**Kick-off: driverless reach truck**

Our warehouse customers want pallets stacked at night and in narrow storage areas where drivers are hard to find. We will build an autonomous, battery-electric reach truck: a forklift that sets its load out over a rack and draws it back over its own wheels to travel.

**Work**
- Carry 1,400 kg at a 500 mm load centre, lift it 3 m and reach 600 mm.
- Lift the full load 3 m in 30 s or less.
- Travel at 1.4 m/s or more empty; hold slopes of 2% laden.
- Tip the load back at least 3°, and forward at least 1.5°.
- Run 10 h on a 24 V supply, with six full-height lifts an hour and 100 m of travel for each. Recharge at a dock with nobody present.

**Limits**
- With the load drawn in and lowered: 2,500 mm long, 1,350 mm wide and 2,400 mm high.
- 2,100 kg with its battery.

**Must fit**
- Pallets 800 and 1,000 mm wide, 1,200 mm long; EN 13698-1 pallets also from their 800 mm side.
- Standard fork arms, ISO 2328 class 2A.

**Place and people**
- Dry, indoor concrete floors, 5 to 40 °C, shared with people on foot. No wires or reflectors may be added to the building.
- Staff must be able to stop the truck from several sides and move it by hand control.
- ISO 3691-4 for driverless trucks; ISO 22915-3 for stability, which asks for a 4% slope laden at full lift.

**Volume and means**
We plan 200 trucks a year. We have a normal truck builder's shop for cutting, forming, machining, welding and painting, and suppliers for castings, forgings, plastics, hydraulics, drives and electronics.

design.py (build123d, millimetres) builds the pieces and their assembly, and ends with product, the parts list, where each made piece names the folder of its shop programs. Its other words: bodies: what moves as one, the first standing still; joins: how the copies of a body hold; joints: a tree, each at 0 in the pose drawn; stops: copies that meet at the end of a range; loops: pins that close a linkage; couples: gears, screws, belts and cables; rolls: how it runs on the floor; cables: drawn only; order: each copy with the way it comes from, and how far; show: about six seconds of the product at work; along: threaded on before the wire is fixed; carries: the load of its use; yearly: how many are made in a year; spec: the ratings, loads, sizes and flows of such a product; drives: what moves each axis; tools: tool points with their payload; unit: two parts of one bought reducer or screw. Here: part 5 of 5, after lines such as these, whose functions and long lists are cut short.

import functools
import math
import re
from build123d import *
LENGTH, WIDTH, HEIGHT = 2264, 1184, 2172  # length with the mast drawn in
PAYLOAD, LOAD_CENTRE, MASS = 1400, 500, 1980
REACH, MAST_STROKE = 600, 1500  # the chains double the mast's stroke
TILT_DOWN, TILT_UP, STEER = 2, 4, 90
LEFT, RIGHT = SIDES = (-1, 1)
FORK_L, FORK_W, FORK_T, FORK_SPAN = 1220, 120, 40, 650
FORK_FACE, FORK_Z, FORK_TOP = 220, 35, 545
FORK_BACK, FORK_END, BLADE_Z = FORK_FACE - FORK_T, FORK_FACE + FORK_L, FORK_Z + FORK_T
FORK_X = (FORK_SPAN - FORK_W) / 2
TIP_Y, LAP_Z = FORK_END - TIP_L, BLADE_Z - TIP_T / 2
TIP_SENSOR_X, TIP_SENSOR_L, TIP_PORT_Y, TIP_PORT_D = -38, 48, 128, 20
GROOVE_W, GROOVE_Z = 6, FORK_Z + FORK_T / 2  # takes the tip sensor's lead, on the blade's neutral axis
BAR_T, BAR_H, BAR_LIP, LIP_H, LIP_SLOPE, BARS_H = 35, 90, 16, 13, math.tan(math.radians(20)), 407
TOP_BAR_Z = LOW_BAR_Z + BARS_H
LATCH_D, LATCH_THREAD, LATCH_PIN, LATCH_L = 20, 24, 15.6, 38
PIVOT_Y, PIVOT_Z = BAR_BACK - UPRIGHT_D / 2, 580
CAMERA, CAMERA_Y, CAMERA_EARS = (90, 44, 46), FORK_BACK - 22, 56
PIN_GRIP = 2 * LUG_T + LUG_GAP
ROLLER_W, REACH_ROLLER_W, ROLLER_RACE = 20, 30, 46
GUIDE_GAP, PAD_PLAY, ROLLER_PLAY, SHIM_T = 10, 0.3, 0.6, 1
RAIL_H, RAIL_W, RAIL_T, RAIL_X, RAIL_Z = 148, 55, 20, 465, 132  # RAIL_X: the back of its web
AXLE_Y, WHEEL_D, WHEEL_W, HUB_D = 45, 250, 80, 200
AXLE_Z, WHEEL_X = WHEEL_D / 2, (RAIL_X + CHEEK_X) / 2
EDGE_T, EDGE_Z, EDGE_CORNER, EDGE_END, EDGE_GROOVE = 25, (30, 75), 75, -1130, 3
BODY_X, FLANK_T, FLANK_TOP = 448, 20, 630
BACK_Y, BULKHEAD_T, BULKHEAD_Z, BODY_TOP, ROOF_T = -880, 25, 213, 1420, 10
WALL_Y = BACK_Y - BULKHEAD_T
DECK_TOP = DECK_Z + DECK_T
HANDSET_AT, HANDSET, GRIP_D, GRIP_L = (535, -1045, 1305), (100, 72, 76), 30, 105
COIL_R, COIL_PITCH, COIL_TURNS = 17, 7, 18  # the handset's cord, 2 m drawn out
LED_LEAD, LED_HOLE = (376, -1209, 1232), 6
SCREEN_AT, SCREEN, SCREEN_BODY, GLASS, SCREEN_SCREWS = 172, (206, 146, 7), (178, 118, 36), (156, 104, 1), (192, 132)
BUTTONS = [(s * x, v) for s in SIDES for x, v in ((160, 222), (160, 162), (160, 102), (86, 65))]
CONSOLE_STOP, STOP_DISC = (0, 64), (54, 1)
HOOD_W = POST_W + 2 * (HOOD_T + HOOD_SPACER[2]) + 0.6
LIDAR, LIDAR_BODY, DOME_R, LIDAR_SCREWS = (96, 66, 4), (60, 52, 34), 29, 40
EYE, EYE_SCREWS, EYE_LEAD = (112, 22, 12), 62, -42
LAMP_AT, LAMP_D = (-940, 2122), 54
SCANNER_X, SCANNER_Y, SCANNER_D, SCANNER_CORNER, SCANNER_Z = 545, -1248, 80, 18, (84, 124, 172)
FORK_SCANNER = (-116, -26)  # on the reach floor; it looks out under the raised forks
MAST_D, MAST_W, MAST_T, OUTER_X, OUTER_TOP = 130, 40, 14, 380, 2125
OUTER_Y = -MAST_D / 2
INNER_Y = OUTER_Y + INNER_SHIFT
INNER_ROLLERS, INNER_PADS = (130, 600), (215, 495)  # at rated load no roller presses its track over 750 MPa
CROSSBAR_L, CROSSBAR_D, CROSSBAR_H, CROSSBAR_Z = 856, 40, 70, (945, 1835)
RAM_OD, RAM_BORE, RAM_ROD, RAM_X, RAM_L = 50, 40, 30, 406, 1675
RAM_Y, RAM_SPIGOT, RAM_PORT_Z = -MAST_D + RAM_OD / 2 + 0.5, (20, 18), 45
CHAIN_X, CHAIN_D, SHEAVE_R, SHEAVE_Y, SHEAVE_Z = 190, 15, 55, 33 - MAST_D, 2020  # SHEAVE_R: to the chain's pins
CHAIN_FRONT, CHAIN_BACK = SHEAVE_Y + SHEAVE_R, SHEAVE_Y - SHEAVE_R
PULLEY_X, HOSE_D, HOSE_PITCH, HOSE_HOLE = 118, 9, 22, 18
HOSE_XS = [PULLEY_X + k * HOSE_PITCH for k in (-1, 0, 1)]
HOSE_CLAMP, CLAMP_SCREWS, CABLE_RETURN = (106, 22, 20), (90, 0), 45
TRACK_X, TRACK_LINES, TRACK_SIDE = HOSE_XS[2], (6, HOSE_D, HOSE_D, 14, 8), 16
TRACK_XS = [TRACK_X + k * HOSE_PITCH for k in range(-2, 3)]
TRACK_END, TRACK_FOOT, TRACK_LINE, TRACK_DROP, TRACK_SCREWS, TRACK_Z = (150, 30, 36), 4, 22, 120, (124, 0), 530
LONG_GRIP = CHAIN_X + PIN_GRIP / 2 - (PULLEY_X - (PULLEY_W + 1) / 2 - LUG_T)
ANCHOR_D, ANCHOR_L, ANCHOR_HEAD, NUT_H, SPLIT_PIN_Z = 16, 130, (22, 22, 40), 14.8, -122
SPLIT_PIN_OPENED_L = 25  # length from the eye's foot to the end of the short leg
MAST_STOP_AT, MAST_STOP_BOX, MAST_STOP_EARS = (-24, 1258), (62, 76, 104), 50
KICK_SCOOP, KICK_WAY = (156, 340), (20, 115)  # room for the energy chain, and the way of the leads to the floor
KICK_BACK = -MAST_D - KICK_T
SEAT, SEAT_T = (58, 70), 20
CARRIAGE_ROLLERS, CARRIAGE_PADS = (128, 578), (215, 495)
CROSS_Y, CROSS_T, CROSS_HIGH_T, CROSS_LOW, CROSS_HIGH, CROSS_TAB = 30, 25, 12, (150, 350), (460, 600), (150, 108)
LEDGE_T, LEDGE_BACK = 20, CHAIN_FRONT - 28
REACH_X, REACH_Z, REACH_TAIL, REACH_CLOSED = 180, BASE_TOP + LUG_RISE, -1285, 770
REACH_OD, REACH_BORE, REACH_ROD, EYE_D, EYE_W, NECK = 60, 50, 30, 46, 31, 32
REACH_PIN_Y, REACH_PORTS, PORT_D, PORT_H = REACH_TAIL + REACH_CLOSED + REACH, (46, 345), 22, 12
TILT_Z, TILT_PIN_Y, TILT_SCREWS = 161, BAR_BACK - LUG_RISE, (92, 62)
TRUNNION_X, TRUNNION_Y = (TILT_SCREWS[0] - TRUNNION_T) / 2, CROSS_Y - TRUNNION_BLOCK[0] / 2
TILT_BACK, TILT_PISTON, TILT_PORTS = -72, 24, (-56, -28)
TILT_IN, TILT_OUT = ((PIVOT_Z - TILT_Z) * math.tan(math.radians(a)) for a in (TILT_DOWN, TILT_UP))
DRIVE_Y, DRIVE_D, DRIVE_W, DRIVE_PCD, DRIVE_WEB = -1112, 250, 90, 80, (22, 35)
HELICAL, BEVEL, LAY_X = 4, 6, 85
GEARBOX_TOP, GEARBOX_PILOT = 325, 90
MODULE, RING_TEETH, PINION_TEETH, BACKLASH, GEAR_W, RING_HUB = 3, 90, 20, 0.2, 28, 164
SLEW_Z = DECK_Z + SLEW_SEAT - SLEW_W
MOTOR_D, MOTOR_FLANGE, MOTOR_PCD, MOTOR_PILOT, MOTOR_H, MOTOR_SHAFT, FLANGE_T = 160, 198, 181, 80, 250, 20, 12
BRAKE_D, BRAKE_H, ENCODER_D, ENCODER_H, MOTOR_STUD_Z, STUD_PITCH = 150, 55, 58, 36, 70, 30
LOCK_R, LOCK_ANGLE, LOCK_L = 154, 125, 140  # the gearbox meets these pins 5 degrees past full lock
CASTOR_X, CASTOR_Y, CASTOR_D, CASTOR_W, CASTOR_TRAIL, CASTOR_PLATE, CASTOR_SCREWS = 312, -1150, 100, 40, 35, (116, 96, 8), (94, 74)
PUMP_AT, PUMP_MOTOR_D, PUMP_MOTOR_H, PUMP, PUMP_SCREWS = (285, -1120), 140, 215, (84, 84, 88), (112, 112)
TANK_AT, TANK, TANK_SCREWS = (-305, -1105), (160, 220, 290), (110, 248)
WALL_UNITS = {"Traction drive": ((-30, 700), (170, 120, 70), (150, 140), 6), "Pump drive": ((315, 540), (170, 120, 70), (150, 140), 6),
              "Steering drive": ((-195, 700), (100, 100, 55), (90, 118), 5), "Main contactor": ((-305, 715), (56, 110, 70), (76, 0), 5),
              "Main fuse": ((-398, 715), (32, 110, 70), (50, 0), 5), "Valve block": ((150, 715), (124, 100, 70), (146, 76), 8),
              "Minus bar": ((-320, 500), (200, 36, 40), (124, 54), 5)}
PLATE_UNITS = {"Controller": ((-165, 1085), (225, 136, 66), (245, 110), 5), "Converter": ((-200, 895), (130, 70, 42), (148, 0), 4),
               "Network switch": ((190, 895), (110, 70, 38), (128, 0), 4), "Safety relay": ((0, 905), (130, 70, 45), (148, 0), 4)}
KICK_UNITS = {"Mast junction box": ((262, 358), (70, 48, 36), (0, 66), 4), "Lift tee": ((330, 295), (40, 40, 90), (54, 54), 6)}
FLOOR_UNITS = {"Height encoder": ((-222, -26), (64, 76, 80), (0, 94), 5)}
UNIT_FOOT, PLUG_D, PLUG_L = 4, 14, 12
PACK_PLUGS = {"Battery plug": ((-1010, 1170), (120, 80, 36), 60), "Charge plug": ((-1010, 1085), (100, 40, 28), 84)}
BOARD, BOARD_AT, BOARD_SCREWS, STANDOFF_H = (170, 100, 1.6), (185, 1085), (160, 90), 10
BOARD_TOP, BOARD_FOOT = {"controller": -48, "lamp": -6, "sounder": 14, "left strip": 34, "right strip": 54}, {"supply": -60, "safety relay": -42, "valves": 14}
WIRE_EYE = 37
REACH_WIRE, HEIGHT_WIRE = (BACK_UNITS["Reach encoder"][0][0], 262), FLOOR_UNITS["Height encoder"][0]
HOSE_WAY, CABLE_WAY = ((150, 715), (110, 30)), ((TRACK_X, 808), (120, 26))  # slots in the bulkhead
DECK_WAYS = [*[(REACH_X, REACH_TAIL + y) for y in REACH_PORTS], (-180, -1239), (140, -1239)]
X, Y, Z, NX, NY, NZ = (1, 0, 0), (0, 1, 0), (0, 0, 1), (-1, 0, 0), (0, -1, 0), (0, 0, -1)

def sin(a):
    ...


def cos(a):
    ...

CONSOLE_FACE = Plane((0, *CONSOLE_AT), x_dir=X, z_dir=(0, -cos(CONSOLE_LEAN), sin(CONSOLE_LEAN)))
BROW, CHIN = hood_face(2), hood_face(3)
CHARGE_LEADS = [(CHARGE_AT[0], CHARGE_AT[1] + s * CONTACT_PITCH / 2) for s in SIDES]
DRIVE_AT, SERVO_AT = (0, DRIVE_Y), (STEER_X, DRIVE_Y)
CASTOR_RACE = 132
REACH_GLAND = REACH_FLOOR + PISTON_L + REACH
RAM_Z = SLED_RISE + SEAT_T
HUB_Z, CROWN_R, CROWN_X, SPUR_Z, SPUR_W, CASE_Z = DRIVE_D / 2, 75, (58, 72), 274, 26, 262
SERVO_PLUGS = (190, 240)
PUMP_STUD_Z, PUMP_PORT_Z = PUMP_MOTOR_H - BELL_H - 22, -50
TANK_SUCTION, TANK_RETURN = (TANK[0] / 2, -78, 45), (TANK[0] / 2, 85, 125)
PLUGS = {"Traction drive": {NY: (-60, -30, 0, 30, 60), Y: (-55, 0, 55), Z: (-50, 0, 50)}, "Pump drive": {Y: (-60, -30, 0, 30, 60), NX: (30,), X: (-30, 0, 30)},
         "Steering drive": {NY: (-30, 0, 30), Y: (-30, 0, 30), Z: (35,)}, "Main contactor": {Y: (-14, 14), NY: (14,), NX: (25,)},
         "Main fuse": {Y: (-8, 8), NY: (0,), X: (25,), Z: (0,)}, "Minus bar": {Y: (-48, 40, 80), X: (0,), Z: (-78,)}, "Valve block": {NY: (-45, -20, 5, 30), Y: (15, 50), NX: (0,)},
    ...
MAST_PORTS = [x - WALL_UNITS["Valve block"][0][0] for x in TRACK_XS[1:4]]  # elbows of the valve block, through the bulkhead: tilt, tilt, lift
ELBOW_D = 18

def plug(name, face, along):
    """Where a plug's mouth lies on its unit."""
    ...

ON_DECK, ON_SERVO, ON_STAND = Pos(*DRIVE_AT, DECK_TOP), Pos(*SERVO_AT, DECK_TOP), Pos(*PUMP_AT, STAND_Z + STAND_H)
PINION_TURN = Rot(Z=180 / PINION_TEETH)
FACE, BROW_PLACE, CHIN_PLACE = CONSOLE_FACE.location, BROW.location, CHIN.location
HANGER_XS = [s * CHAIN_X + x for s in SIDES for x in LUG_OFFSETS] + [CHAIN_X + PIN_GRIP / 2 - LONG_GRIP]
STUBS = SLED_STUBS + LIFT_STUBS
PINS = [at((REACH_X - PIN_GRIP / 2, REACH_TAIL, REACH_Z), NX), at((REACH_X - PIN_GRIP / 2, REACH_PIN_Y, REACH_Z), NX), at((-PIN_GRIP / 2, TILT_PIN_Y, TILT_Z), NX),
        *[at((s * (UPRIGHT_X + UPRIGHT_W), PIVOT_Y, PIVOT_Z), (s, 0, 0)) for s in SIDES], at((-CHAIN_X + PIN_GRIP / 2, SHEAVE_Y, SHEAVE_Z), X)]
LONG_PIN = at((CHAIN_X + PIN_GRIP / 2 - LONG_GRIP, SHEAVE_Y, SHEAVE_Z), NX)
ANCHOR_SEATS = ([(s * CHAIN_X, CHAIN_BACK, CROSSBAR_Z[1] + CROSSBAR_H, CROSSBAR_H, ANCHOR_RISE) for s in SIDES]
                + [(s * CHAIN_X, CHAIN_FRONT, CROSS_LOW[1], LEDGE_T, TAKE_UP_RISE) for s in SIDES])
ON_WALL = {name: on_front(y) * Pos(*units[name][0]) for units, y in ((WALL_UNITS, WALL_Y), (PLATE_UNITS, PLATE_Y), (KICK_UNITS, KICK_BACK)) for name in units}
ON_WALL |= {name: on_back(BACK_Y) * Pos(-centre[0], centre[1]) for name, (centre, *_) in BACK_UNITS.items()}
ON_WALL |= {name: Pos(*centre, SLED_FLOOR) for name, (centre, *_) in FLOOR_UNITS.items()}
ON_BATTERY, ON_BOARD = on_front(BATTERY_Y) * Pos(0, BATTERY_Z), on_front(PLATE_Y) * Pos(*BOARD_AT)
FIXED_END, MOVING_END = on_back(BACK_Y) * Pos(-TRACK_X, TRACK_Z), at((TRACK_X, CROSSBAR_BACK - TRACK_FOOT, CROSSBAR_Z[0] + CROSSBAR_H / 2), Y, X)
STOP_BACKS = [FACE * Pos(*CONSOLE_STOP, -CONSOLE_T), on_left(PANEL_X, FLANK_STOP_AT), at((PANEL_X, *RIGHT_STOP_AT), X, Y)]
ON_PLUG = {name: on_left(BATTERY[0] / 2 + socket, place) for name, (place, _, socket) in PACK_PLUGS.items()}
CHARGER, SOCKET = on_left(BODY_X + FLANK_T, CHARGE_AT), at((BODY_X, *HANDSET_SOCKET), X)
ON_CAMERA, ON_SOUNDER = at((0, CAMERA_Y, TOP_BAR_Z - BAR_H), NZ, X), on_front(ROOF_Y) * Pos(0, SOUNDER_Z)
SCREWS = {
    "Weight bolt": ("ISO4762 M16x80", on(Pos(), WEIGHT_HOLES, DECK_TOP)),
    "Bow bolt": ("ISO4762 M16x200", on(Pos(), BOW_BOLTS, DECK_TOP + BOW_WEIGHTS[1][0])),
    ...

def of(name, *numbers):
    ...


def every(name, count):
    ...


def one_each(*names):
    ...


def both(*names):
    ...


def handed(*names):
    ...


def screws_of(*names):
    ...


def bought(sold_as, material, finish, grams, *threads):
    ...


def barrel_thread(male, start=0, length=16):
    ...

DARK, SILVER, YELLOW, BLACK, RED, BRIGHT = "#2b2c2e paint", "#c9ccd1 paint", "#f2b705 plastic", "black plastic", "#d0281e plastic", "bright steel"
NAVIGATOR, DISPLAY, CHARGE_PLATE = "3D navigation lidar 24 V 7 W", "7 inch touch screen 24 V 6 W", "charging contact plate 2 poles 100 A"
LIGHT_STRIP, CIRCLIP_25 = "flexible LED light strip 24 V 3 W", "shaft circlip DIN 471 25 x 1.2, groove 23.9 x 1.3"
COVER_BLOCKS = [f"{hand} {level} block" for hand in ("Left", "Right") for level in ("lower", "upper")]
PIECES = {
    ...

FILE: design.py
    "Plus contact": bought(CHARGE_PLATE, "copper", "copper", 170),
    "Minus contact": bought(CHARGE_PLATE, "copper", "copper", 170),
    "Door pull": bought("flush pull 84 x 30", "ABS", BLACK, 25),
    "Handset": bought("manual control pendant 24 V with enabling switch", "ABS", YELLOW, 520),
    "Handset socket": bought("panel socket 22 mm, 12 poles, with the pendant's plug", "PA6", BLACK, 30, barrel_thread(True)),
    "Green lamp": bought("dome lamp 24 V 2 W, green", "PC", "#2fdc7c plastic", 45, barrel_thread(True)),
    "Sounder": bought("voice sounder 24 V 5 W", "ABS", BLACK, 160),
    "Left light strip": bought(LIGHT_STRIP, "PVC", "#22dff2 plastic", 25),
    "Right light strip": bought(LIGHT_STRIP, "PVC", "#22dff2 plastic", 25),
}


STUB_COPIES = every("Reach stub", 4) + every("Roller stub", 8)


def guides(first):
    """The four stubs and the four pads of one carriage, numbered from first."""
    four = range(first, first + 4)
    return [*STUB_COPIES[first - 1:first + 3], *of("Roller circlip", *four), *of("Pad shim", *four), *of("Side pad", *four), *of("Pad screw", *range(2 * first - 1, 2 * first + 7))]


ROLLERS = every("Reach roller", 4) + every("Mast roller", 8)
ROLLER_RINGS = every("Reach roller inner ring", 4) + every("Mast roller inner ring", 8)
HANGERS = every("Hanger", len(HANGER_XS))
HANDS = (("left", 1, LEFT), ("right", 2, RIGHT))
BODIES = {
    "chassis": [],
    "steering head": one_each("Gearbox case", "Ring gear", "Slewing inner ring") + screws_of("Gear bolt"),
    "drive wheel": one_each("Gearbox output", "Drive wheel") + screws_of("Wheel bolt"),
    "layshaft": of("Gearbox layshaft"),
    "traction rotor": one_each("Traction rotor", "Gearbox input"),
    "steering pinion": one_each("Steering servo shaft", "Steering pinion", "Pinion key", "Pinion circlip"),
    "reach carriage": [*one_each("Reach floor", "Kick plate", "Brace", "Lower crossbar", "Upper crossbar", "Wire eye", *KICK_UNITS, *FLOOR_UNITS, "Mast stop box", "Mast stop collar",
                                 "Mast stop head", "Mast grommet", "Moving chain end"), *both("Reach side plate", "Cylinder seat", "Lift barrel", "Chain anchor", "Split pin"),
                       *handed("outer channel"), *of("Reach lug", 3, 4), *of("Lug set screw", 3, 4), "Scanner-3", "Scanner window-3",
                       *every("Cylinder strap", 4), *every("Anchor nut", 4), "Clevis pin-2", "Pin circlip-2", "Hose clamp-1", *of("Clamp screw", 1, 2), *guides(1), *ROLLER_RINGS[:4],
                       *screws_of("Strap screw", "Seat screw", "Tee screw", "Junction screw", "Encoder screw", "Stop box screw", "Fork scanner screw", "Moving end screw")],
    "inner mast": [*one_each("Inner tie", "Cap plate", "Apron", "Long clevis pin"), *both("Cap end", "Lift rod", "Rod bolt", "Chain keeper"), *handed("inner channel"), *HANGERS,
                   "Clevis pin-6", *of("Pin circlip", 6, 7), *screws_of("Hanger set screw"), *guides(5), *ROLLER_RINGS[4:8]],
    "lift carriage": [*one_each("Lower cross plate", "Upper cross plate", "Anchor ledge"), *both("Carriage side", "Pivot bush", "Thrust washer", "Trunnion block", "Trunnion bush"),
                      *of("Chain anchor", 3, 4), *of("Anchor nut", 5, 6, 7, 8), *of("Split pin", 3, 4), "Wire eye-2", "Hose clamp-2", *of("Clamp screw", 3, 4),
                      *screws_of("Tilt screw"), *guides(9), *ROLLER_RINGS[8:]],
    "forks": [*one_each("Upper fork bar", "Lower fork bar", "Head plate", "Pallet camera"), *both("Upright", "Tilt lug", "Fork", "Fork latch", "Fork tip", "Tip sensor"),
              *of("Clevis pin", 3, 4, 5), *of("Pin circlip", 3, 4, 5), *screws_of("Pivot set screw", "Tilt set screw", "Tip screw", "Sensor set screw", "Camera screw")],
    "reach barrel": of("Reach barrel"),
    "reach rod": of("Reach rod"),
    "tilt barrel": of("Tilt barrel"),
    "tilt rod": of("Tilt rod"),
    "hose pulley": of("Hose pulley"),
    **{f"{hand} load wheel": [f"Load hub-{n}", f"Load tyre-{n}", *of("Wheel bearing outer ring", 2 * n - 1, 2 * n)] for hand, n, _ in HANDS},
    **{f"{hand} castor fork": of("Castor fork", n) for hand, n, _ in HANDS},
    **{f"{hand} castor wheel": of("Castor wheel", n) for hand, n, _ in HANDS},
    **{f"{hand} sheave": [f"Sheave-{n}", f"Sheave bush-{n}"] for hand, n, _ in HANDS},
    **{f"roller {k + 1}": [roller] for k, roller in enumerate(ROLLERS)},
}


def joined(how, firsts, seconds):
    """Pair by pair; a shorter list repeats each of its copies."""
    count = max(len(firsts), len(seconds))
    return [[firsts[k * len(firsts) // count], seconds[k * len(seconds) // count], how] for k in range(count)]


# All welds are MAG fillets, made in jigs; the roller stubs are plug-welded from behind.
WELDS = [(handed("rail"), of("Base plate")), (both("Leg box"), handed("rail")), (handed("leg cap"), handed("rail")), (handed("leg cap"), of("Base plate")),
         (handed("leg cap"), both("Leg box")), (handed("wheel guard"), handed("rail")), (both("Wheel cheek"), handed("wheel guard")), (both("Wheel cheek"), both("Cheek packer")),
         (both("Cheek packer"), both("Leg box")),
         (handed("flank"), handed("rail")), (both("Toe pad"), handed("flank")), (of("Bulkhead"), handed("flank")), (of("Deck"), handed("flank")), (of("Deck"), of("Bulkhead")),
         (of("Skirt"), of("Base plate")), (both("Corner plate"), of("Base plate")), (of("Roof"), of("Bulkhead")), (of("Arch"), of("Roof")), (both("Reach lug"), of("Base plate")),
         (both("Reach side plate"), of("Reach floor")), (handed("outer channel"), both("Reach side plate")), (handed("outer channel"), of("Reach floor")),
         (of("Kick plate"), handed("outer channel")), (of("Kick plate"), both("Reach side plate")), (of("Kick plate"), of("Reach floor")), (of("Brace"), of("Kick plate")),
         (of("Brace"), both("Reach side plate")), (both("Cylinder seat"), handed("outer channel")), (both("Cylinder seat"), both("Reach side plate")),
         (of("Lower crossbar"), handed("outer channel")), (of("Upper crossbar"), handed("outer channel")), (of("Reach lug", 3, 4), of("Reach floor")),
         (STUB_COPIES, both("Reach side plate") + handed("inner channel") + both("Carriage side")),
         (handed("inner channel"), of("Cap plate")), (of("Inner tie"), handed("inner channel")), (both("Cap end"), of("Cap plate")), (of("Apron"), of("Cap plate")),
         (HANGERS, of("Cap plate")), (both("Chain keeper"), HANGERS[:4]), (of("Lower cross plate"), both("Carriage side")), (of("Upper cross plate"), both("Carriage side")),
         (of("Anchor ledge"), both("Carriage side")), (of("Anchor ledge"), of("Lower cross plate")), (both("Upright"), of("Upper fork bar")), (both("Upright"), of("Lower fork bar")),
         (of("Head plate"), both("Upright")), (both("Tilt lug"), of("Lower fork bar")), (both("Console rib"), of("Console")), (of("Post"), of("Post foot")),
         (handed("hood cheek"), of("Hood")), (both("Hood spacer"), handed("hood cheek"))]
JOINS = [*[join for pair in WELDS for join in joined("weld", *pair)],
         *joined("press", every("Wheel bearing outer ring", 4), both("Load hub")), *joined("press", both("Sheave bush"), both("Sheave")),
         *joined("press", both("Pivot bush", "Trunnion bush"), both("Carriage side", "Trunnion block")),
         *joined("press", every("Insert", 4), one_each(*COVER_BLOCKS)),  # knurled, and sunk in hot
         *joined("snap", every("Roller circlip", 12), STUB_COPIES), *joined("snap", every("Pin circlip", 7), every("Clevis pin", 6) + of("Long clevis pin")),
         *joined("snap", of("Pinion circlip"), of("Steering servo shaft")),
         *joined("glue", one_each(*COVER_BLOCKS), of("Cover")), *joined("glue", handed("light strip"), of("Cover")), *joined("glue", of("Safety edge"), of("Base plate")),
         *joined("glue", both("Lock pin") + every("Deck grommet", len(DECK_WAYS)), of("Deck")), *joined("glue", both("Charge grommet"), of("Left flank")),
         *joined("glue", one_each("Bulkhead liner", "Mast grommet", "Roof liner"), one_each("Bulkhead", "Kick plate", "Roof")),
         *joined("press", of("Isolator knob"), of("Isolator barrel")),  # the knob is fast on the switch's plunger, as sold
         *joined("rests", of("Handset"), of("Holster"))]


def joint(name, kind, on_body, moves, point, axis, *limits):
    return {"name": name, "type": kind, "on": on_body, "moves": moves, "at": list(point), "axis": list(axis)} | ({"range": list(limits)} if limits else {})

JOINTS = [joint("steer", "hinge", "chassis", "steering head", (*DRIVE_AT, SLEW_Z), Z, -STEER, STEER),
          joint("drive", "hinge", "steering head", "drive wheel", (*DRIVE_AT, HUB_Z), X),
          joint("reach", "slide", "chassis", "reach carriage", (0, OUTER_Y, RAIL_Z), Y, -REACH, 0),
          joint("mast", "slide", "reach carriage", "inner mast", (0, OUTER_Y, INNER_ROLLERS[1]), Z, 0, MAST_STROKE),
          joint("lift", "slide", "inner mast", "lift carriage", (0, INNER_Y, CARRIAGE_ROLLERS[1]), Z, 0, MAST_STROKE),
          joint("tilt", "hinge", "lift carriage", "forks", (0, PIVOT_Y, PIVOT_Z), X, -TILT_DOWN, TILT_UP),
          joint("reach barrel", "hinge", "chassis", "reach barrel", (REACH_X, REACH_TAIL, REACH_Z), X),
          joint("reach rod", "slide", "reach barrel", "reach rod", (REACH_X, REACH_TAIL + REACH_GLAND, REACH_Z), Y, -REACH, 0),
          joint("tilt barrel", "hinge", "lift carriage", "tilt barrel", (0, TRUNNION_Y, TILT_Z), X),
          joint("tilt rod", "slide", "tilt barrel", "tilt rod", (0, CROSS_Y, TILT_Z), Y, -TILT_IN, TILT_OUT),
          joint("layshaft", "hinge", "steering head", "layshaft", (LAY_X, DRIVE_Y, SPUR_Z), Z),
          joint("traction rotor", "hinge", "steering head", "traction rotor", (*DRIVE_AT, DECK_TOP), Z),  # it runs in the stator on the deck, about the steering axis
          joint("steering pinion", "hinge", "chassis", "steering pinion", (*SERVO_AT, GEARBOX_TOP), Z),
          joint("hose pulley", "hinge", "inner mast", "hose pulley", (PULLEY_X, SHEAVE_Y, SHEAVE_Z), X),
          *[joint(f"{hand} load wheel", "hinge", "chassis", f"{hand} load wheel", (s * WHEEL_X, AXLE_Y, AXLE_Z), X) for hand, _, s in HANDS],
          *[joint(f"{hand} castor swivel", "hinge", "chassis", f"{hand} castor fork", (s * CASTOR_X, CASTOR_Y, CASTOR_RACE), Z) for hand, _, s in HANDS],
          *[joint(f"{hand} castor wheel", "hinge", f"{hand} castor fork", f"{hand} castor wheel", (s * CASTOR_X, CASTOR_Y + CASTOR_TRAIL, CASTOR_D / 2), X) for hand, _, s in HANDS],
          *[joint(f"{hand} sheave", "hinge", "inner mast", f"{hand} sheave", (s * CHAIN_X, SHEAVE_Y, SHEAVE_Z), X) for hand, _, s in HANDS],
          *[joint(f"roller {k + 1}", "hinge", ("reach carriage", "inner mast", "lift carriage")[k // 4], f"roller {k + 1}", (x + s * (GUIDE_GAP + ROLLER_W / 2), y, z), X)
            for k, (s, x, y, z) in enumerate(STUBS)]]


def put(way, travel, *names):
    """One step for each copy, or list of copies, in turn."""
    return [{"put": [name] if isinstance(name, str) else name, "from": list(way), "travel": travel} for name in names]


def along(names, *moves):
    """One step with several straight moves, told from the place outward."""
    return {"put": [names] if isinstance(names, str) else names, "path": [list(move) for move in moves]}


def from_outside(travel, pair, way=1):
    """The left and then the right copies, each from its own side; way = -1: from the middle."""
    half = len(pair) // 2
    return put((-way, 0, 0), travel, pair[:half]) + put((way, 0, 0), travel, pair[half:])


def screw_in(*names, only=slice(None)):
    steps = {}
    for name in names:
        length = float(SCREWS[name][0].partition("x")[2])
        for copy, place in list(zip(screws_of(name), SCREWS[name][1]))[only]:
            way = [round(v, 4) for v in Plane(place).z_dir]
            steps.setdefault((name, *way), {"put": [], "from": way, "travel": length + 2})["put"].append(copy)
    return list(steps.values())


def group(name, first, *steps):
    return [{"group": name, "steps": [{"put": [first] if isinstance(first, str) else first}, *[step for several in steps for step in several]]}]


def fit_guides(first):
    """Rollers, circlips and pads of one carriage."""
    four = range(first, first + 4)
    return [*[step for k in four for step in put((STUBS[k - 1][0], 0, 0), 30, [ROLLERS[k - 1], ROLLER_RINGS[k - 1]])], *from_outside(10, of("Roller circlip", *four)),
            *from_outside(20, of("Pad shim", *four)), *from_outside(20, of("Side pad", *four)), *screw_in("Pad screw", only=slice(2 * first - 2, 2 * first + 6))]


def pin_in(number, *further):
    """A pin and its circlip; further: their way out, where they are shut in."""
    way = Plane([*PINS, LONG_PIN][number - 1]).z_dir
    pin, grip = (f"Clevis pin-{number}", PIN_GRIP) if number <= len(PINS) else ("Long clevis pin-1", LONG_GRIP)
    return [along(pin, way * (grip + 8), *further), along(f"Pin circlip-{number}", way * -8, *further)]


def anchors_in(*numbers):
    """Each with its upper nut run on first, and a split pin under the lower one."""
    return [step for n in numbers for step in (*group(f"anchor {n}", f"Chain anchor-{n}", put(NZ, ANCHOR_L, f"Anchor nut-{2 * n - 1}")), *put(Z, ANCHOR_L, f"@anchor {n}"),
                                               *put(NZ, ANCHOR_L - sum(ANCHOR_SEATS[n - 1][3:]), f"Anchor nut-{2 * n}"), *put(NY, SPLIT_PIN_OPENED_L + 10, f"Split pin-{n}"))]


OUT_OF_FACE = CONSOLE_FACE.z_dir
ORDER = [
    # Each weldment is welded, drilled and painted before anything is screwed to it; cables and hoses are laid as their units go in.
    {"put": of("Base plate")}, *put(Z, 200, handed("rail"), both("Leg box"), handed("leg cap"), handed("wheel guard")), *from_outside(30, both("Cheek packer")),
    *from_outside(30, both("Wheel cheek")),
    *put(Z, 80, both("Reach lug")), *put(Z, 100, handed("flank")), *from_outside(30, both("Toe pad")), *put(NY, 450, "Deck-1"), *put(Y, 200, "Bulkhead-1"), *put(NY, 200, "Skirt-1"), *put(Z, 200, both("Corner plate")),
    *put(Z, 50, "Roof-1"), *put(NY, 50, "Arch-1"),
    # Counterweights, wheels and the drive unit go in from below; drives and valves go onto the bulkhead.
    *[along(weight, (-s * 45, 0, 0), (0, 0, -400)) for s, weight in zip(SIDES, handed("counterweight"))], *screw_in("Weight bolt"),
    *put(NZ, 200, *[[f"Castor {part}-{n}" for part in ("head", "fork", "wheel")] for n in (1, 2)]), *screw_in("Castor screw"),
    *[step for hand, n, s in HANDS for step in (
        *group(f"{hand} wheel", [f"Load hub-{n}", f"Load tyre-{n}"],
               *[put((k, 0, 0), 30, [f"Wheel bearing {part} ring-{2 * n - (k < 0)}" for part in ("inner", "outer")]) for k in SIDES], put((-s, 0, 0), 10, f"Wheel spacer-{n}")),
        *put(NZ, 250, f"@{hand} wheel"))],
    *from_outside(120, both("Load axle")), *from_outside(20, both("Wheel disc")), *screw_in("Disc screw"),
    *group("drive unit", one_each("Gearbox case", "Gearbox output", "Gearbox layshaft", "Gearbox input"), put(NX, 150, "Drive wheel-1"), screw_in("Wheel bolt"),
           put(Z, 40, "Ring gear-1", one_each("Slewing inner ring", "Slewing outer ring")), screw_in("Gear bolt")),
    *put(NZ, 400, "@drive unit"), *screw_in("Slewing bolt"), *[along(pin, (0, 0, LOCK_L + 20), (0, -500, 0)) for pin in both("Lock pin")],
    *put(Z, 60, every("Deck grommet", len(DECK_WAYS))), *put(X, 30, both("Charge grommet")), *put(NY, 30, "Bulkhead liner-1"),
    *put(NY, 500, one_each(*WALL_UNITS)), *put(Y, 60, "Reach encoder-1", "Fixed chain end-1"), *screw_in("Valve block screw", "Drive screw", "Switchgear screw", "Fixed end screw"),
    *put(Z, 130, one_each("Traction stator", "Traction end bell", "Traction rotor", "Traction brake", "Traction encoder")), *screw_in("Motor screw"),
    *group("steering servo", one_each("Steering servo case", "Steering servo shaft"), put(Plane(PINION_TURN).x_dir, 20, "Pinion key-1")),
    *put(Z, 130, "@steering servo"), *screw_in("Servo screw"), *put(NZ, 350, "Steering pinion-1", "Pinion circlip-1", "Gear guard-1"), *screw_in("Guard screw"),
    # Hydraulic supply and electrics.
    *put(Z, 100, "Oil tank-1"), *[along(screw, (0, 0, 450), (0, -450, 0)) for screw in screws_of("Tank screw")],
    *group("pump", "Pump stand-1", put(Z, 120, one_each("Pump motor", "Gear pump")), screw_in("Pump screw"), put(NZ, 130, every("Pump nut", 4))),
    *put(Z, 30, every("Rubber mount", 4)), along("@pump", (0, 0, 25), (0, -450, 0)), *put(Z, 400, every("Stand nut", 4)),
    *[step for n, way in ((1, Z), (2, NZ)) for step in (
        *group(f"shelf {n}", f"Shelf-{n}", put(way, 20, of("Battery runner", 2 * n - 1, 2 * n)), screw_in("Runner screw", only=slice(6 * n - 6, 6 * n))),
        *put(NY, 600, f"@shelf {n}"))], *screw_in("Shelf screw"),
    *group("electrics", "Electrical plate-1", put(NY, 30, one_each(*PLATE_UNITS), every("Standoff", 4), "Output board-1"), screw_in("Controller screw", "Module screw", "Board screw")),
    *put(NY, 100, "@electrics"), *screw_in("Plate screw"),
    *put(Y, 1500, one_each("Reach barrel", "Reach rod")), *pin_in(1, (0, 0, 70), (-100, 0, 0), (0, -200, 0)),
    *screw_in("Lug set screw", only=slice(2)),
    # The mast is built aside and rolled into the rails.
    *[step for n in (1, 2) for step in group(f"trunnion {n}", f"Trunnion block-{n}", put(X, 25, f"Trunnion bush-{n}"))],
    *group("tilt cylinder", one_each("Tilt barrel", "Tilt rod"), from_outside(25, ["@trunnion 1", "@trunnion 2"])),
    *group("lift carriage", "Lower cross plate-1", from_outside(50, both("Carriage side")), put(Y, 150, "Upper cross plate-1"), put(NY, 120, "Anchor ledge-1"),
           from_outside(20, STUB_COPIES[8:]), from_outside(25, both("Pivot bush")), fit_guides(9), put(NY, 200, "@tilt cylinder"),
           screw_in("Tilt screw"), put(NZ, 15, "Wire eye-2"), anchors_in(3, 4), put(Z, 30, "Hose clamp-2"), screw_in("Clamp screw", only=slice(2, 4))),
    *[step for n in (1, 2) for step in group(f"sheave {n}", f"Sheave-{n}", put(X, 35, f"Sheave bush-{n}"))],
    *group("inner mast", "Cap plate-1", put(NZ, 50, HANGERS), put(Y, 80, both("Chain keeper")), put(NZ, 50, handed("inner channel")), put(NY, 50, "Inner tie-1", "Apron-1"),
           from_outside(20, both("Cap end")), from_outside(20, STUB_COPIES[4:8]), fit_guides(5), put(NZ, 150, "@sheave 1", "@sheave 2", "Hose pulley-1"), pin_in(6), pin_in(7),
           screw_in("Hanger set screw"), put(NZ, 560, "@lift carriage")),
    *group("mast", "Reach floor-1", from_outside(50, both("Reach side plate")), put(Z, 200, handed("outer channel")), put(NY, 400, "Kick plate-1"), put(Z, 250, "Brace-1"),
           from_outside(30, both("Cylinder seat")), put(NY, 50, "Lower crossbar-1", "Upper crossbar-1"), put(Z, 50, of("Reach lug", 3, 4)), from_outside(20, STUB_COPIES[:4]),
           fit_guides(1), put(NY, 30, one_each(*KICK_UNITS), "Wire eye-1", "Mast grommet-1"), put(Z, 30, one_each(*FLOOR_UNITS), ["Scanner-3", "Scanner window-3"]),
           screw_in("Tee screw", "Junction screw", "Encoder screw", "Fork scanner screw"),
           [along([f"Lift barrel-{n}", f"Lift rod-{n}"], (0, 0, SEAT_T), (s * 100, 0, 0)) for _, n, s in HANDS], from_outside(100, every("Cylinder strap", 4)),
           screw_in("Seat screw", "Strap screw"), anchors_in(1, 2), put(NZ, 30, "Hose clamp-1"), screw_in("Clamp screw", only=slice(2)),
           put(NY, 50, "Moving chain end-1"), screw_in("Moving end screw"),
           put(NX, 30, one_each("Mast stop box", "Mast stop collar", "Mast stop head")), screw_in("Stop box screw"), put(Z, 2100, "@inner mast"), screw_in("Rod bolt")),
    *put(Y, 700, "@mast"), *pin_in(2), *screw_in("Lug set screw", only=slice(2, 4)), *put(Y, 50, both("Rail stop")), *screw_in("Rail stop screw"),
    *[step for hand, n, _ in HANDS for step in group(f"{hand} fork", f"Fork-{n}", put(Z, 30, f"Fork tip-{n}"), screw_in("Tip screw", only=slice(2 * n - 2, 2 * n)),
                                                     put(Y, 50, f"Tip sensor-{n}"), screw_in("Sensor set screw", only=slice(n - 1, n)))],
    *group("fork frame", "Lower fork bar-1", put(NY, 50, both("Upright"), both("Tilt lug")), put(Y, 50, "Upper fork bar-1"), put(Z, 30, "Head plate-1"), put(Y, 80, "Pallet camera-1"),
           screw_in("Camera screw"), put(NX, 150, "@left fork"), put(X, 150, "@right fork"), put(Z, LATCH_L + 2, both("Fork latch"))),
    *put(Y, 150, "@fork frame"), *put(Y, 80, both("Thrust washer")), *pin_in(4), *pin_in(5), *screw_in("Pivot set screw"),
    *pin_in(3, (0, 0, 150), (0, 1400, 0)), *[along(screw, (0, 0, 150), (0, 1400, 0)) for screw in screws_of("Tilt set screw")],
    # Sensors, panels, the battery through its door, the bow weights, and the cover last.
    *put(NY, 50, "Safety edge-1", "Hatch-1"), *screw_in("Hatch screw"),
    *[step for hand, n, s in HANDS for step in (
        *group(f"{hand} scanner", [f"Scanner-{n}", f"Scanner window-{n}"], put(Z, 20, f"Scanner bracket-{n}"), screw_in("Scanner screw", only=slice(2 * n - 2, 2 * n))),
        *put(Z, 150, f"@{hand} scanner"))], *screw_in("Bracket screw"),
    *put(NX, 30, one_each("Charge block", "Plus contact", "Minus contact")), *screw_in("Charge screw"),
    *[step for hand, n, s in HANDS for step in group(f"{hand} cheek", f"{hand.title()} hood cheek-1", put((-s, 0, 0), 20, f"Hood spacer-{n}"))],
    *group("hood", "Hood-1", from_outside(30, ["@left cheek", "@right cheek"]), put(BROW.z_dir, 50, one_each("Lidar", "Lidar dome")), put(CHIN.z_dir, 20, "Depth camera-1"),
           screw_in("Lidar screw", "Depth camera screw"), put(NX, 30, "Green lamp-1"), [along("Lamp nut-1", (40, 0, 0), (0, -15, 0), (0, 0, -130))]),
    *group("post", "Post foot-1", put(Z, 30, "Post-1"), put(NY, 20, "Sounder-1"), screw_in("Sounder screw", "Blanking screw"), put(Z, 50, "@hood"), screw_in("Hood screw")),
    *put(Z, 80, "@post"), *screw_in("Post screw"), *put(NZ, 30, "Roof liner-1"),
    *group("console", "Console-1", from_outside(20, both("Console rib")), put(OUT_OF_FACE, 50, "Bezel-1", one_each("Screen", "Screen glass"), every("Push button", len(BUTTONS)),
                                                                             "Stop legend-1", ["Stop barrel-1", "Stop head-1"]),
           put(-OUT_OF_FACE, 35, every("Button nut", len(BUTTONS)), "Stop contacts-1"), screw_in("Bezel screw", "Screen screw")),
    *put(Z, 250, "@console"), *screw_in("Rib screw"),
    *group("left panel", "Left panel-1", put(NX, 30, ["Stop barrel-2", "Stop head-2"]), put(X, 30, "Stop contacts-2")),
    *group("right panel", "Right panel-1", put(X, 30, "Holster-1", "Handset socket-1", ["Stop barrel-3", "Stop head-3"]), screw_in("Holster screw"),
           put(NX, 20, both("Holster nut"), "Socket nut-1"), put(NX, 30, "Stop contacts-3")),
    *group("door", "Door-1", put(NX, 30, "Door pull-1"), screw_in("Pull screw"), put(X, 30, both("Pull nut"))),
    *group("battery", one_each("Battery", "Isolator contacts", *PACK_PLUGS), put(NX, 30, one_each("Isolator barrel", "Isolator knob"))),
    *from_outside(150, ["@left panel", "@right panel"]), *screw_in("Panel screw"),
    *put(NX, 800, "@battery"), *screw_in("Battery screw"), *put(NX, 100, "@door"), *screw_in("Door screw"),
    *put(NY, 150, "Lower bow weight-1", "Upper bow weight-1"), *screw_in("Bow bolt"), along("Top bow weight-1", (0, 0, 20), (0, -150, 0)), *screw_in("Top weight bolt"),
    *[step for k, name in enumerate(COVER_BLOCKS) for step in group(name.lower(), f"{name}-1", put((SIDES[k // 2], 0, 0), 12, f"Insert-{k + 1}"))],
    *group("cover", "Cover-1", put(Y, 100, *[f"@{name.lower()}" for name in COVER_BLOCKS]), put(NY, 50, handed("light strip"))),
    *put(NY, 400, "@cover"), *screw_in("Cover screw"), *put(Z, 130, "Handset-1"),
]


# ================================================================ chains, hoses and cables where the covers hide them
def course(d, body, *way):
    """Points and headings along corners, which are rounded to 3.3 diameters or more.
    Between two points, "z600 xy z" runs along z to 600, then aslant to the next point's x and y, then along z to it."""
    corners = []
    for k, item in enumerate(way):
        for move in item.split() if isinstance(item, str) else [None]:
            point = list(corners[-1] if move else item)
            for letter, number in re.findall(r"([xyz])([-.\d]*)", move or ""):
                axis = "xyz".index(letter)
                point[axis] = float(number) if number else list(way[k + 1])[axis]
            if not corners or (Vector(point) - corners[-1]).length > 0.01:
                corners.append(Vector(point))
    headings = [(b - a).normalized() for a, b in zip(corners, corners[1:])]
    marks = [(corners[0], headings[0])]
    for corner, before, after in zip(corners[1:], headings, headings[1:]):
        turn = before.get_angle(after)
        back = (4.3 - turn / 90) * d * math.tan(math.radians(turn / 2))
        marks += [(corner - before * back, before), (corner + after * back, after)]
    marks.append((corners[-1], headings[-1]))
    return [[body, list(p), list(h)] for k, (p, h) in enumerate(marks) if k == 0 or (p - marks[k - 1][0]).length > 0.2]


def cable(d, finish, *courses):
    return {"d": d, "finish": finish, "through": [mark for body, *way in courses for mark in course(d, body, *way)]}


def lead(d, finish, *way):
    return cable(d, finish, ("chassis", *way))


def spot(place, *point):
    return (place * Pos(*point)).position


def port(name, face, k=0):
    return spot(ON_WALL[name], plug(name, face, PLUGS[name][face][k]))


def pack_lead(name, up):
    """Where a lead leaves one of the battery's plugs, toward the bow."""
    long, _, thick = PACK_PLUGS[name][1]
    return spot(ON_PLUG[name], long / 2, 0, thick / 2) + Vector(0, 0, up)


def terminal(name):
    return spot(ON_BOARD, (BOARD_TOP | BOARD_FOOT)[name], (BOARD[1] / 2 - 1) * (1 if name in BOARD_TOP else -1), STANDOFF_H + BOARD[2] + 4)


def elbow(k):
    return spot(ON_WALL["Valve block"], MAST_PORTS[k], -ELBOW_D / 2, -BULKHEAD_T - TRACK_LINE)


def through_track(x, before=(), after=()):
    """The courses of a line that hangs in the energy chain, from clamp to clamp."""
    down, up = (spot(end, 0, TRACK_DROP, TRACK_LINE) for end in (FIXED_END, MOVING_END))
    clamp = lambda middle, z: (x, middle.Y, middle.Z + z * TRACK_END[1] / 2)
    return [("chassis", *before, clamp(down, -1), clamp(down, -2)), ("reach carriage", clamp(up, -2), clamp(up, -1), *after)]


def coiled_cord():
    """From the handset's grip down its coil to the socket."""
    x, y, top = HANDSET_AT[0] - COIL_R, HANDSET_AT[1] + COIL_R, HANDSET_AT[2] - GRIP_L - 2 * COIL_R
    coil = [["chassis", [x + COIL_R * cos(a), y + COIL_R * sin(a), top - COIL_PITCH * a / 360], [-sin(a), cos(a), 0]] for a in range(0, 360 * COIL_TURNS + 1, 90)]
    return {"d": CORD, "finish": MINUS, "through": [*course(CORD, "chassis", (*HANDSET_AT[:2], top + 2 * COIL_R), (*HANDSET_AT[:2], top + COIL_R)), *coil,
                                                    *course(CORD, "chassis", (HANDSET_AT[0], y + COIL_R, coil[-1][1][2] - COIL_R), "z x", spot(SOCKET, 0, 0, 14))]}


def over_sheave(x):
    """The half turn over a sheave or the pulley."""
    return [["inner mast", [x, SHEAVE_Y - SHEAVE_R * cos(a), SHEAVE_Z + SHEAVE_R * sin(a)], [0, sin(a), cos(a)]] for a in range(0, 181, 90)]


def up_and_over(d, finish, x, start, *ends):
    """Up behind the mast, over a sheave and down to the lift carriage."""
    return {"d": d, "finish": finish, "through": [*cable(d, finish, *start)["through"], *over_sheave(x), *cable(d, finish, *ends)["through"]]}


MAIN, POWER, HOSE, OIL, SIGNAL, CORD, THIN = 15, 11, 13, 16, 6, 5, 4  # 70 and 35 mm2; 1/4 and 3/8 inch hose; screened, coiled and plain multicore
PLUS, MINUS, PHASE, DATA = "red rubber", "black rubber", "orange rubber", "dark grey rubber"
WAY_Z, RISER_TOP = CABLE_WAY[0][1], CROSSBAR_Z[1] + CROSSBAR_H
CHAIN_START, CHAIN_END = (z + rise + ANCHOR_HEAD[2] - 2 for _, _, z, _, rise in ANCHOR_SEATS[::2])
STOP_LOOM, BUTTON_BACK = -36, -33
BUTTON_LOOM, CAMERA_Z = [(160, BUTTONS[0][1] + 20), (160, 85), (130, 65), (86, 65)], TOP_BAR_Z - BAR_H - CAMERA[2] / 2
SCANNER_PLUG = (SCANNER_X - SCANNER_D / 2 + SCANNER_CORNER / 2, SCANNER_Y + SCANNER_D / 2 - SCANNER_CORNER / 2, 150)
CABLES = [
    # Battery, 24 V 300 A; its leads run round the shelf's front edge, clear of its way out
    lead(MAIN, PLUS, pack_lead("Battery plug", -20), "y-1150 z y", port("Main fuse", Z)),
    lead(MAIN, PLUS, port("Main fuse", X), port("Main contactor", NX)),
    lead(POWER, PLUS, port("Main contactor", NY), "z590 x z", port("Traction drive", NY, 0)),
    lead(POWER, PLUS, port("Main contactor", Y, 1), "z821 x z", port("Pump drive", Y, 3)),
    lead(MAIN, MINUS, pack_lead("Battery plug", 20), "y-1175 z y", port("Minus bar", Z)),
    lead(POWER, MINUS, port("Minus bar", X), "x-200 xy z", port("Traction drive", NY, 1)),
    lead(POWER, MINUS, port("Minus bar", Y, 2), "z630 y-990z650 x260 xy z", port("Pump drive", Y, 4)),
    lead(9, PLUS, pack_lead("Charge plug", -10), "y-1140 z y x", (6 - BODY_X - FLANK_T, *CHARGE_LEADS[1])),
    lead(9, MINUS, pack_lead("Charge plug", 10), "y-1152 z y x", (6 - BODY_X - FLANK_T, *CHARGE_LEADS[0])),
    *[lead(POWER, PHASE, port("Traction drive", NY, 3 + k), "z y", spot(ON_DECK, k * STUD_PITCH, MOTOR_D / 2 + PLUG_L, MOTOR_STUD_Z)) for k in (-1, 0, 1)],
    *[lead(POWER, PHASE, port("Pump drive", Y, 1 + k), "z y", spot(ON_STAND, k * STUD_PITCH, PUMP_MOTOR_D / 2 + PLUG_L, PUMP_STUD_Z)) for k in (-1, 0, 1)],
    lead(SIGNAL, PLUS, port("Main fuse", NY), "z610 y-975z590 x-270 xyz610 z", port("Steering drive", NY, 0)),
    lead(SIGNAL, MINUS, port("Minus bar", Y, 1), "z560 y-975 x z602 y z", port("Steering drive", NY, 1)),
    lead(8, PHASE, port("Steering drive", NY, 2), "z600 y-1060z y", spot(ON_SERVO, 0, 31 + PLUG_L, SERVO_PLUGS[0])),
    # Key supply, which precharges the drives, and control supply, 24 V 8 A
    lead(THIN, PLUS, port("Main fuse", Y, 1), "z798 y-1020 x z y", port("Traction drive", Z, 0)),
    lead(THIN, PLUS, port("Traction drive", Z, 2), "y-1020 z770 x430 y z x", port("Pump drive", X, 2)),
    lead(THIN, PLUS, port("Main fuse", Y, 0), "z808 y-1060 x-300y-1100 xy z", port("Converter", NY, 0)),
    lead(THIN, MINUS, port("Minus bar", Y, 0), "z560 y-980 z780 y-1100 xy z", port("Converter", NY, 1)),
    lead(SIGNAL, DATA, port("Converter", Y, 0), "z950 xyz998 z", port("Controller", NY, 0)),
    lead(SIGNAL, DATA, port("Converter", Y, 2), "z970 xy z", terminal("supply")),
    lead(SIGNAL, DATA, port("Converter", Y, 1), "z970 y-1200 z890 xyz820 z", port("Network switch", NY)),
    # CAN, encoders and outputs
    lead(SIGNAL, DATA, port("Controller", NY, 1), "z1000 xy-1210z790 y z", port("Steering drive", Y, 1)),
    lead(SIGNAL, DATA, port("Steering drive", Y, 2), "z800 xy z", port("Traction drive", Y, 0)),
    lead(SIGNAL, DATA, port("Traction drive", Y, 2), "z793 x190y-1035 z y x", port("Pump drive", NX)),
    lead(SIGNAL, DATA, port("Controller", NX), "x-370 z y-1130 xy-1095 y", pack_lead("Battery plug", 0)),
    lead(SIGNAL, DATA, port("Steering drive", Y, 0), "z790 y-980 xz y", spot(ON_SERVO, 0, 31 + PLUG_L, SERVO_PLUGS[1])),
    lead(SIGNAL, DATA, port("Traction drive", Y, 1), "z800 xy-1050 z y", spot(ON_DECK, 0, ENCODER_D / 2 + PLUG_L, MOTOR_H + BRAKE_H + ENCODER_H / 2)),
    lead(8, DATA, port("Controller", Y, 6), "z1200 xy z", terminal("controller")),
    lead(8, DATA, terminal("valves"), "z1008 y-1208 z900 xz850 z806 y z", port("Valve block", Y, 1)),
    lead(THIN, DATA, port("Pump drive", X, 1), "x438 z792 y-975 x y z", port("Valve block", Y, 0)),
    lead(THIN, DATA, port("Controller", X, 0), "x40 x92y-1144 z781 x62y-1060 y z x", port("Valve block", NX)),
    lead(THIN, DATA, terminal("left strip"), "z xy-1170 y", (-LED_LEAD[0], *LED_LEAD[1:])),
    lead(THIN, DATA, terminal("right strip"), "z xy-1190 y", LED_LEAD),
    # Stop circuit, scanners and console
    lead(SIGNAL, DATA, port("Controller", X, 1), "x y-1215 z y", port("Safety relay", Z, 0)),
    lead(SIGNAL, DATA, terminal("safety relay"), "z1012 y-1192 x105 xy-1225 z y", port("Safety relay", Z, 1)),
    lead(THIN, DATA, port("Safety relay", NY, 0), "z822 y-1070 x y z", port("Main contactor", Y, 0)),
    lead(THIN, DATA, port("Safety relay", NY, 1), "z822 y-1040 x y-1000 z y", port("Steering drive", Z)),
    lead(THIN, DATA, port("Safety relay", NY, 2), "z822 y-1213 z y", spot(ON_DECK, 0, -BRAKE_D / 2 - PLUG_L, MOTOR_H + BRAKE_H / 2)),
    lead(THIN, DATA, port("Safety relay", NY, 3), "z822 y-1035 x y-1003 z y", port("Traction drive", Z, 1)),
    lead(THIN, DATA, port("Safety relay", NY, 4), "z822 y-1060 x430 z y x", port("Pump drive", X, 0)),
    lead(THIN, DATA, port("Controller", Y, 4), "z x-20y x", spot(FACE, -15, CONSOLE_STOP[1], STOP_LOOM)),
    lead(THIN, DATA, port("Controller", Y, 0), "z1170 y-1150z y x", spot(STOP_BACKS[1], 0, 0, -42)),
    lead(THIN, DATA, port("Controller", X, 2), "x375 yz x", spot(STOP_BACKS[2], 0, 0, -42)),
    lead(THIN, DATA, port("Controller", NY, 2), "z985 xy-1239z900 z", (DECK_WAYS[2][0] - 4, DECK_WAYS[2][1], 150), (-270, -1209, 150), (-504, -1207, 150), (-SCANNER_PLUG[0], *SCANNER_PLUG[1:])),
    lead(THIN, DATA, port("Controller", NY, 6), "z975 y-1250z930 z890 xyz800 z", (*DECK_WAYS[3], 230), (165, -1256, 190), (260, -1256, 190), (300, -1209, 150), (504, -1207, 150), SCANNER_PLUG),
    lead(THIN, DATA, port("Controller", NY, 3), "z985 xy-1239z900 z", (DECK_WAYS[2][0] + 4, DECK_WAYS[2][1], 110), (-400, -1230, 110), "z48 y-1110 x y", (EDGE_T / 2 - WIDTH / 2, EDGE_END, 48)),
    lead(SIGNAL, DATA, port("Controller", Y, 1), "z1170 yz x", spot(FACE, -200, BUTTONS[0][1] + 20, BUTTON_BACK), *[spot(FACE, -x, v, BUTTON_BACK) for x, v in BUTTON_LOOM]),
    lead(SIGNAL, DATA, port("Controller", Y, 3), "z1280 x220y z x", spot(FACE, 200, BUTTONS[0][1] + 20, BUTTON_BACK), *[spot(FACE, x, v, BUTTON_BACK) for x, v in BUTTON_LOOM]),
    lead(SIGNAL, DATA, port("Controller", Y, 2), "z1190 x-150y-1180 x410z1100 z y x", spot(SOCKET, 0, 0, -16)),
    coiled_cord(),
    # Ethernet, and the post
    lead(SIGNAL, DATA, port("Controller", Y, 5), "z1190 x90y-1210 xyz950 z", port("Network switch", Y, 0)),
    lead(SIGNAL, DATA, port("Network switch", Y, 1), "z970 x140y-1220 yz x", spot(FACE, SCREEN_BODY[0] / 2, SCREEN_AT, -20)),
    lead(SIGNAL, DATA, port("Network switch", Y, 2), "z985 x280 z1290 y-970 x40 x50z y x", spot(BROW_PLACE, LIDAR_BODY[0] / 2, 0, -24)),
    lead(THIN, DATA, port("Network switch", Y, 3), "z960 x100y-1190 x30z1290 y-970 xz y", spot(CHIN_PLACE, EYE_LEAD, 0, -26) + Vector(0, 12, 0), spot(CHIN_PLACE, EYE_LEAD, 0, -26), spot(CHIN_PLACE, EYE_LEAD, 0, 0)),
    lead(THIN, DATA, terminal("lamp"), "z1220 x-50y-1140z1280 y z x", (18 - HOOD_W / 2, *LAMP_AT)),
    lead(THIN, DATA, terminal("sounder"), "z1220 x30y-1180z1270 y-960 xz y", ON_SOUNDER.position),
    # Hoses in the body
    lead(25, MINUS, spot(Pos(*TANK_AT, DECK_TOP), *TANK_SUCTION) + Vector(PLUG_L, 0, 0), (-160, -1183, 478), (-50, -1225, 490), (40, -1225, 500), (150, -1120, 523),
         spot(ON_STAND, -PUMP[0] / 2, 0, PUMP_PORT_Z)),
    lead(HOSE, MINUS, port("Valve block", NY, 3), (*DECK_WAYS[1], REACH_Z + REACH_OD / 2 + PORT_H)),
    lead(HOSE, MINUS, port("Valve block", NY, 2), "z590 xy z", (*DECK_WAYS[0], DECK_TOP + 5), (*DECK_WAYS[0], REACH_Z + REACH_OD / 2 + PORT_H)),
    lead(OIL, MINUS, port("Valve block", NY, 0), "z x20y-992 x-100 x-170y x", spot(Pos(*TANK_AT, DECK_TOP), *TANK_RETURN) + Vector(PLUG_L, 0, 0)),
    lead(OIL, MINUS, spot(ON_STAND, PUMP[0] / 2, 0, PUMP_PORT_Z), "x380 y-990 x240 xy z", port("Valve block", NY, 1)),
    # To the mast, through the energy chain; it is drawn as its two side bands, and the hoses' end fittings as bends
    lead(SIGNAL, DATA, port("Controller", NY, 4), "z975 x-122z935 z xy-1095 y", (TRACK_XS[1], WALL_Y - 5, WAY_Z), "y-835 z760 xy z", port("Reach encoder", Y)),
    *[cable(TRACK_SIDE, "black plastic", *through_track(TRACK_X + s * 3 * HOSE_PITCH)) for s in SIDES],
    cable(TRACK_LINES[4], DATA, *through_track(TRACK_XS[4], [port("Controller", NY, 5), "z x y", (TRACK_XS[4], WALL_Y - 5, WAY_Z), "y-854 z740 yz700 z"],
                                               ["z910 x z450 yz410 z", port("Mast junction box", Y)])),
    cable(TRACK_LINES[3], MINUS, *through_track(TRACK_XS[3], [elbow(2)], ["z930 x z600 yz450 z", port("Lift tee", Y)])),
    *[cable(HOSE, MINUS, ("reach carriage", port("Lift tee", face), "x y", (s * RAM_X, RAM_Y - RAM_OD / 2 - PORT_H, RAM_Z + RAM_PORT_Z))) for s, face in ((LEFT, NX), (RIGHT, X))],
    *[up_and_over(HOSE_D, MINUS, x, through_track(x, [elbow(k)], [(x, CHAIN_BACK, RISER_TOP)]),
                  ("lift carriage", (x, CHAIN_FRONT, CROSS_HIGH[0]), (x, CHAIN_FRONT, 270 - 20 * k), (0, y, 270 - 20 * k), (0, y, 215)),
                  ("tilt barrel", (0, y, 208), (0, y, TILT_Z + REACH_OD / 2 + PORT_H))) for k, (x, y) in enumerate(zip(HOSE_XS[1:], TILT_PORTS))],
    up_and_over(SIGNAL, DATA, HOSE_XS[0], through_track(HOSE_XS[0], [port("Network switch", NY, 1), "z792 xy-1085 y-1060 y-1015z y", (HOSE_XS[0], WALL_Y - 5, WAY_Z), "y z"], [(HOSE_XS[0], CHAIN_BACK, RISER_TOP)]),
                ("lift carriage", (HOSE_XS[0], CHAIN_FRONT, CROSS_HIGH[0]), "z290 x z y", (CABLE_RETURN, CROSS_Y + CROSS_T, CAMERA_Z)),
                ("forks", (20, CAMERA_Y - CAMERA[1] / 2 - 5, CAMERA_Z), (20, CAMERA_Y - CAMERA[1] / 2, CAMERA_Z))),

    # The tip sensors' leads hang in a loop, so that the forks can slide to any slot
    *[cable(THIN, DATA, ("forks", (s * CAMERA[0] / 2, CAMERA_Y, CAMERA_Z), f"x{s * 65} z250 x{s * 120} z330 x y z", (x - 4, FORK_BACK + 8, GROOVE_Z), (x - 4, FORK_FACE, GROOVE_Z),
                         (x + 3, FORK_FACE + 40, GROOVE_Z), (x + 3, TIP_Y + TIP_PORT_Y - 3, GROOVE_Z), (s * FORK_X + TIP_SENSOR_X - 5, TIP_Y + TIP_PORT_Y + 3, BLADE_Z - 15)))
      for s in SIDES for x in [s * FORK_X - FORK_W / 2]],
    *[cable(THIN, DATA, ("reach carriage", port("Mast junction box", NY, k), f"z{220 - 6 * k} x{KICK_WAY[0] + 4 - 8 * k} y-215 z{KICK_WAY[1]} y{-100 - 8 * k} x y", end))
      for k, end in enumerate([(FORK_SCANNER[0], FORK_SCANNER[1] - SCANNER_D / 2, KICK_WAY[1]), port("Height encoder", NY)])],
    cable(THIN, DATA, ("reach carriage", port("Mast junction box", Z), "y-205 z228 x-350 z340 x-445 y x z", (-OUTER_X - 8, -45, MAST_STOP_AT[1] - MAST_STOP_BOX[1] / 2))),
    # Draw wires, and the two BL534 leaf chains, their links left out
    cable(1, "stainless steel", ("chassis", port("Reach encoder", Z), port("Reach encoder", Z) + Vector(0, 5, 0)),
          ("reach carriage", (REACH_WIRE[0], KICK_BACK - WIRE_EYE - 2, REACH_WIRE[1]), (REACH_WIRE[0], KICK_BACK - WIRE_EYE, REACH_WIRE[1]))),
    cable(1, "stainless steel", ("reach carriage", port("Height encoder", Z), port("Height encoder", Z) + Vector(0, 0, 5)),
          ("lift carriage", (*HEIGHT_WIRE, CROSS_LOW[1] - LEDGE_T - WIRE_EYE - 2), (*HEIGHT_WIRE, CROSS_LOW[1] - LEDGE_T - WIRE_EYE))),
    *[up_and_over(CHAIN_D, "#4a4b4e paint", x, [("reach carriage", (x, CHAIN_BACK, CHAIN_START), (x, CHAIN_BACK, CHAIN_START + 20))],
                  ("lift carriage", (x, CHAIN_FRONT, CHAIN_END + 20), (x, CHAIN_FRONT, CHAIN_END))) for x in (-CHAIN_X, CHAIN_X)],
]

product = {
    "name": "Autonomous 1400 kg",
    "yearly": 200,
    "pieces": PIECES,
    "bodies": BODIES,
    "joins": JOINS,
    "joints": JOINTS,
    "stops": [{"joint": "reach", "at": end, "between": ["Reach rod-1", "Reach barrel-1"]} for end in (-REACH, 0)]
             + [{"joint": "mast", "at": end, "between": ["Lift rod-1", "Lift barrel-1"]} for end in (0, MAST_STROKE)],
    "loops": [{"between": ["forks", "tilt rod"], "at": [0, TILT_PIN_Y, TILT_Z], "axis": list(X)},
              {"between": ["reach carriage", "reach rod"], "at": [REACH_X, REACH_PIN_Y, REACH_Z], "axis": list(X)}],
    # The lift follows the mast through two leaf chains, drawn as cables
    "couples": [{"follows": "lift", "drive": "mast", "ratio": 1, "cable": True},
                {"follows": "steering pinion", "drive": "steer", "ratio": -RING_TEETH / PINION_TEETH, "between": ["Steering pinion-1", "Ring gear-1"]},
                {"follows": "layshaft", "drive": "drive", "ratio": BEVEL, "between": ["Gearbox layshaft-1", "Gearbox output-1"], "unit": True},
                {"follows": "traction rotor", "drive": "layshaft", "ratio": -HELICAL, "between": ["Gearbox input-1", "Gearbox layshaft-1"], "unit": True}],
    # Laden and reached out the rear keeps about 300 kg, of which the castors' springs take 40; their travel is left out
    # The controller allows more than a creep of 0.3 m/s only with the mast drawn in, when the drive wheel has over 1000 kg.
    # It bars travel toward the forks until they and their pallet are raised clear of the fork-side scanner's view, save that creep to a pallet on the floor.
    "rolls": {"along": list(Y), "wheels": [["drive", "Drive wheel-1"], *[[f"{hand} load wheel", f"Load tyre-{n}"] for hand, n, _ in HANDS],
                                           *[[f"{hand} castor wheel", f"Castor wheel-{n}"] for hand, n, _ in HANDS]]},
    # Cylinders are rated at 160 bar, with the relief valve at 170. The reach is rated on its rod side; tilt is read by the pallet camera's inclinometer.
    # The mast's rating is that of both lift cylinders, of which one is named; a cylinder's brake is its load-holding valve
    "drives": [{"joint": "drive", "by": ["Traction stator-1", "Traction rotor-1"], "rated": 180, "peak": 450, "speed": 750, "brake": True, "with": "steer"},
               {"joint": "steer", "by": ["Steering servo case-1", "Steering servo shaft-1"], "rated": 240, "peak": 480, "speed": 80, "brake": True},
               {"joint": "reach", "by": ["Reach barrel-1", "Reach rod-1"], "rated": 20000, "peak": 21000, "speed": 80, "brake": True},
               {"joint": "mast", "by": ["Lift barrel-1", "Lift rod-1"], "rated": 40000, "peak": 42500, "speed": 58, "brake": True},
               {"joint": "tilt", "by": ["Tilt barrel-1", "Tilt rod-1"], "rated": 13000, "peak": 13900, "speed": 2, "brake": True}],
    "tools": [{"on": "Fork-1", "at": [0, FORK_FACE + LOAD_CENTRE, BLADE_Z], "payload_kg": PAYLOAD}],  # midway between the forks, which share the load
    "carries": [{"on": both("Fork"), "newtons": round(PAYLOAD * 9.81)}],
    # Supply rails
    #   B+, 24 V 300 A, 650 A for seconds: battery with its 400 A isolator, 70 mm2 leads, 300 A slow fuse, 400 A contactor; B- returns by the minus bar.
    #     Traction drive (350 A) and pump drive (250 A) have 35 mm2 leads behind the contactor, fused at 200 A. The steering drive (50 A, fused at 60) is fed ahead of it.
    #   Key, 24 V 10 A: from the fuse box to traction and pump drive; it keeps their logic up and precharges them before the contactor closes.
    #   Charge, 29 V 100 A: contact plate to the battery's charge port.
    #   Control, 24 V 8 A: from the 15 A fuse through the isolated converter to controller, output board, safety relay and network switch.
    # Drivers and inputs
    #   Traction motor and its encoder: traction drive. Pump motor and proportional lowering coil: pump drive. Steering servo, its brake and its encoder: steering drive.
    #     All three, and the battery, are on the controller's CAN.
    #   Six on-off valve coils (0.8 A each, two at a time), lamp, sounder and light strips: output board, switched by the controller.
    #   Four stop buttons, safety edge and three scanners: the controller's safety inputs. For a person in a scanner's outer field it slows the drives; a trip drops the safety relay.
    #   Safety relay: opens brake (1.7 A) and contactor coil (1 A) on the DC side, with varistors and no diode, and the valves' rail and the torque-off inputs of traction and pump drive.
    #     The steering's torque-off follows after 2 s, at standstill. The relay's back contacts and the contactor's mirror contact are read before each restart.
    #   Lift pressure: controller. It weighs the load at rest, just clear of its seat: rated load stands at 135 bar, and 1200 kg at 119.
    #     Over 119 bar lengthwise on the forks, or 135 crosswise, it sets the pallet down again.
    #     In motion it stops lifting over 160 bar, and stops lowering under 10, when the chains slacken.
    #   Reach encoder, console buttons and handset: controller. Screen, lidar, depth camera and pallet camera: network switch, which also powers them.
    #   Height encoder, whose wire is on the lift carriage, mast stop and fork-side scanner: mast junction box, on one multicore from the controller.
    #   The tip sensors plug into the pallet camera; their leads are potted in the forks' grooves.
    "cables": CABLES,
    "order": ORDER,
    "show": [{"move": {"mast": 130, "tilt": 3}, "seconds": 0.8}, {"move": {"reach": -REACH}, "seconds": 0.9}, {"move": {"roll": 700}, "seconds": 1},
             {"move": {"mast": MAST_STROKE}, "seconds": 1.6}, {"move": {"reach": 0, "tilt": 0}, "seconds": 0.9}, {"move": {"mast": MAST_STROKE - 50}, "seconds": 0.4},
             {"move": {"reach": -REACH, "roll": 0}, "seconds": 1}, {"move": {"mast": 130, "steer": STEER}, "seconds": 1.4}],
    "spec": {"size": [LENGTH + REACH, WIDTH, HEIGHT], "grams": MASS * 1000, "volts": 24, "run_hours": 10},  # its length as drawn, reached out
}
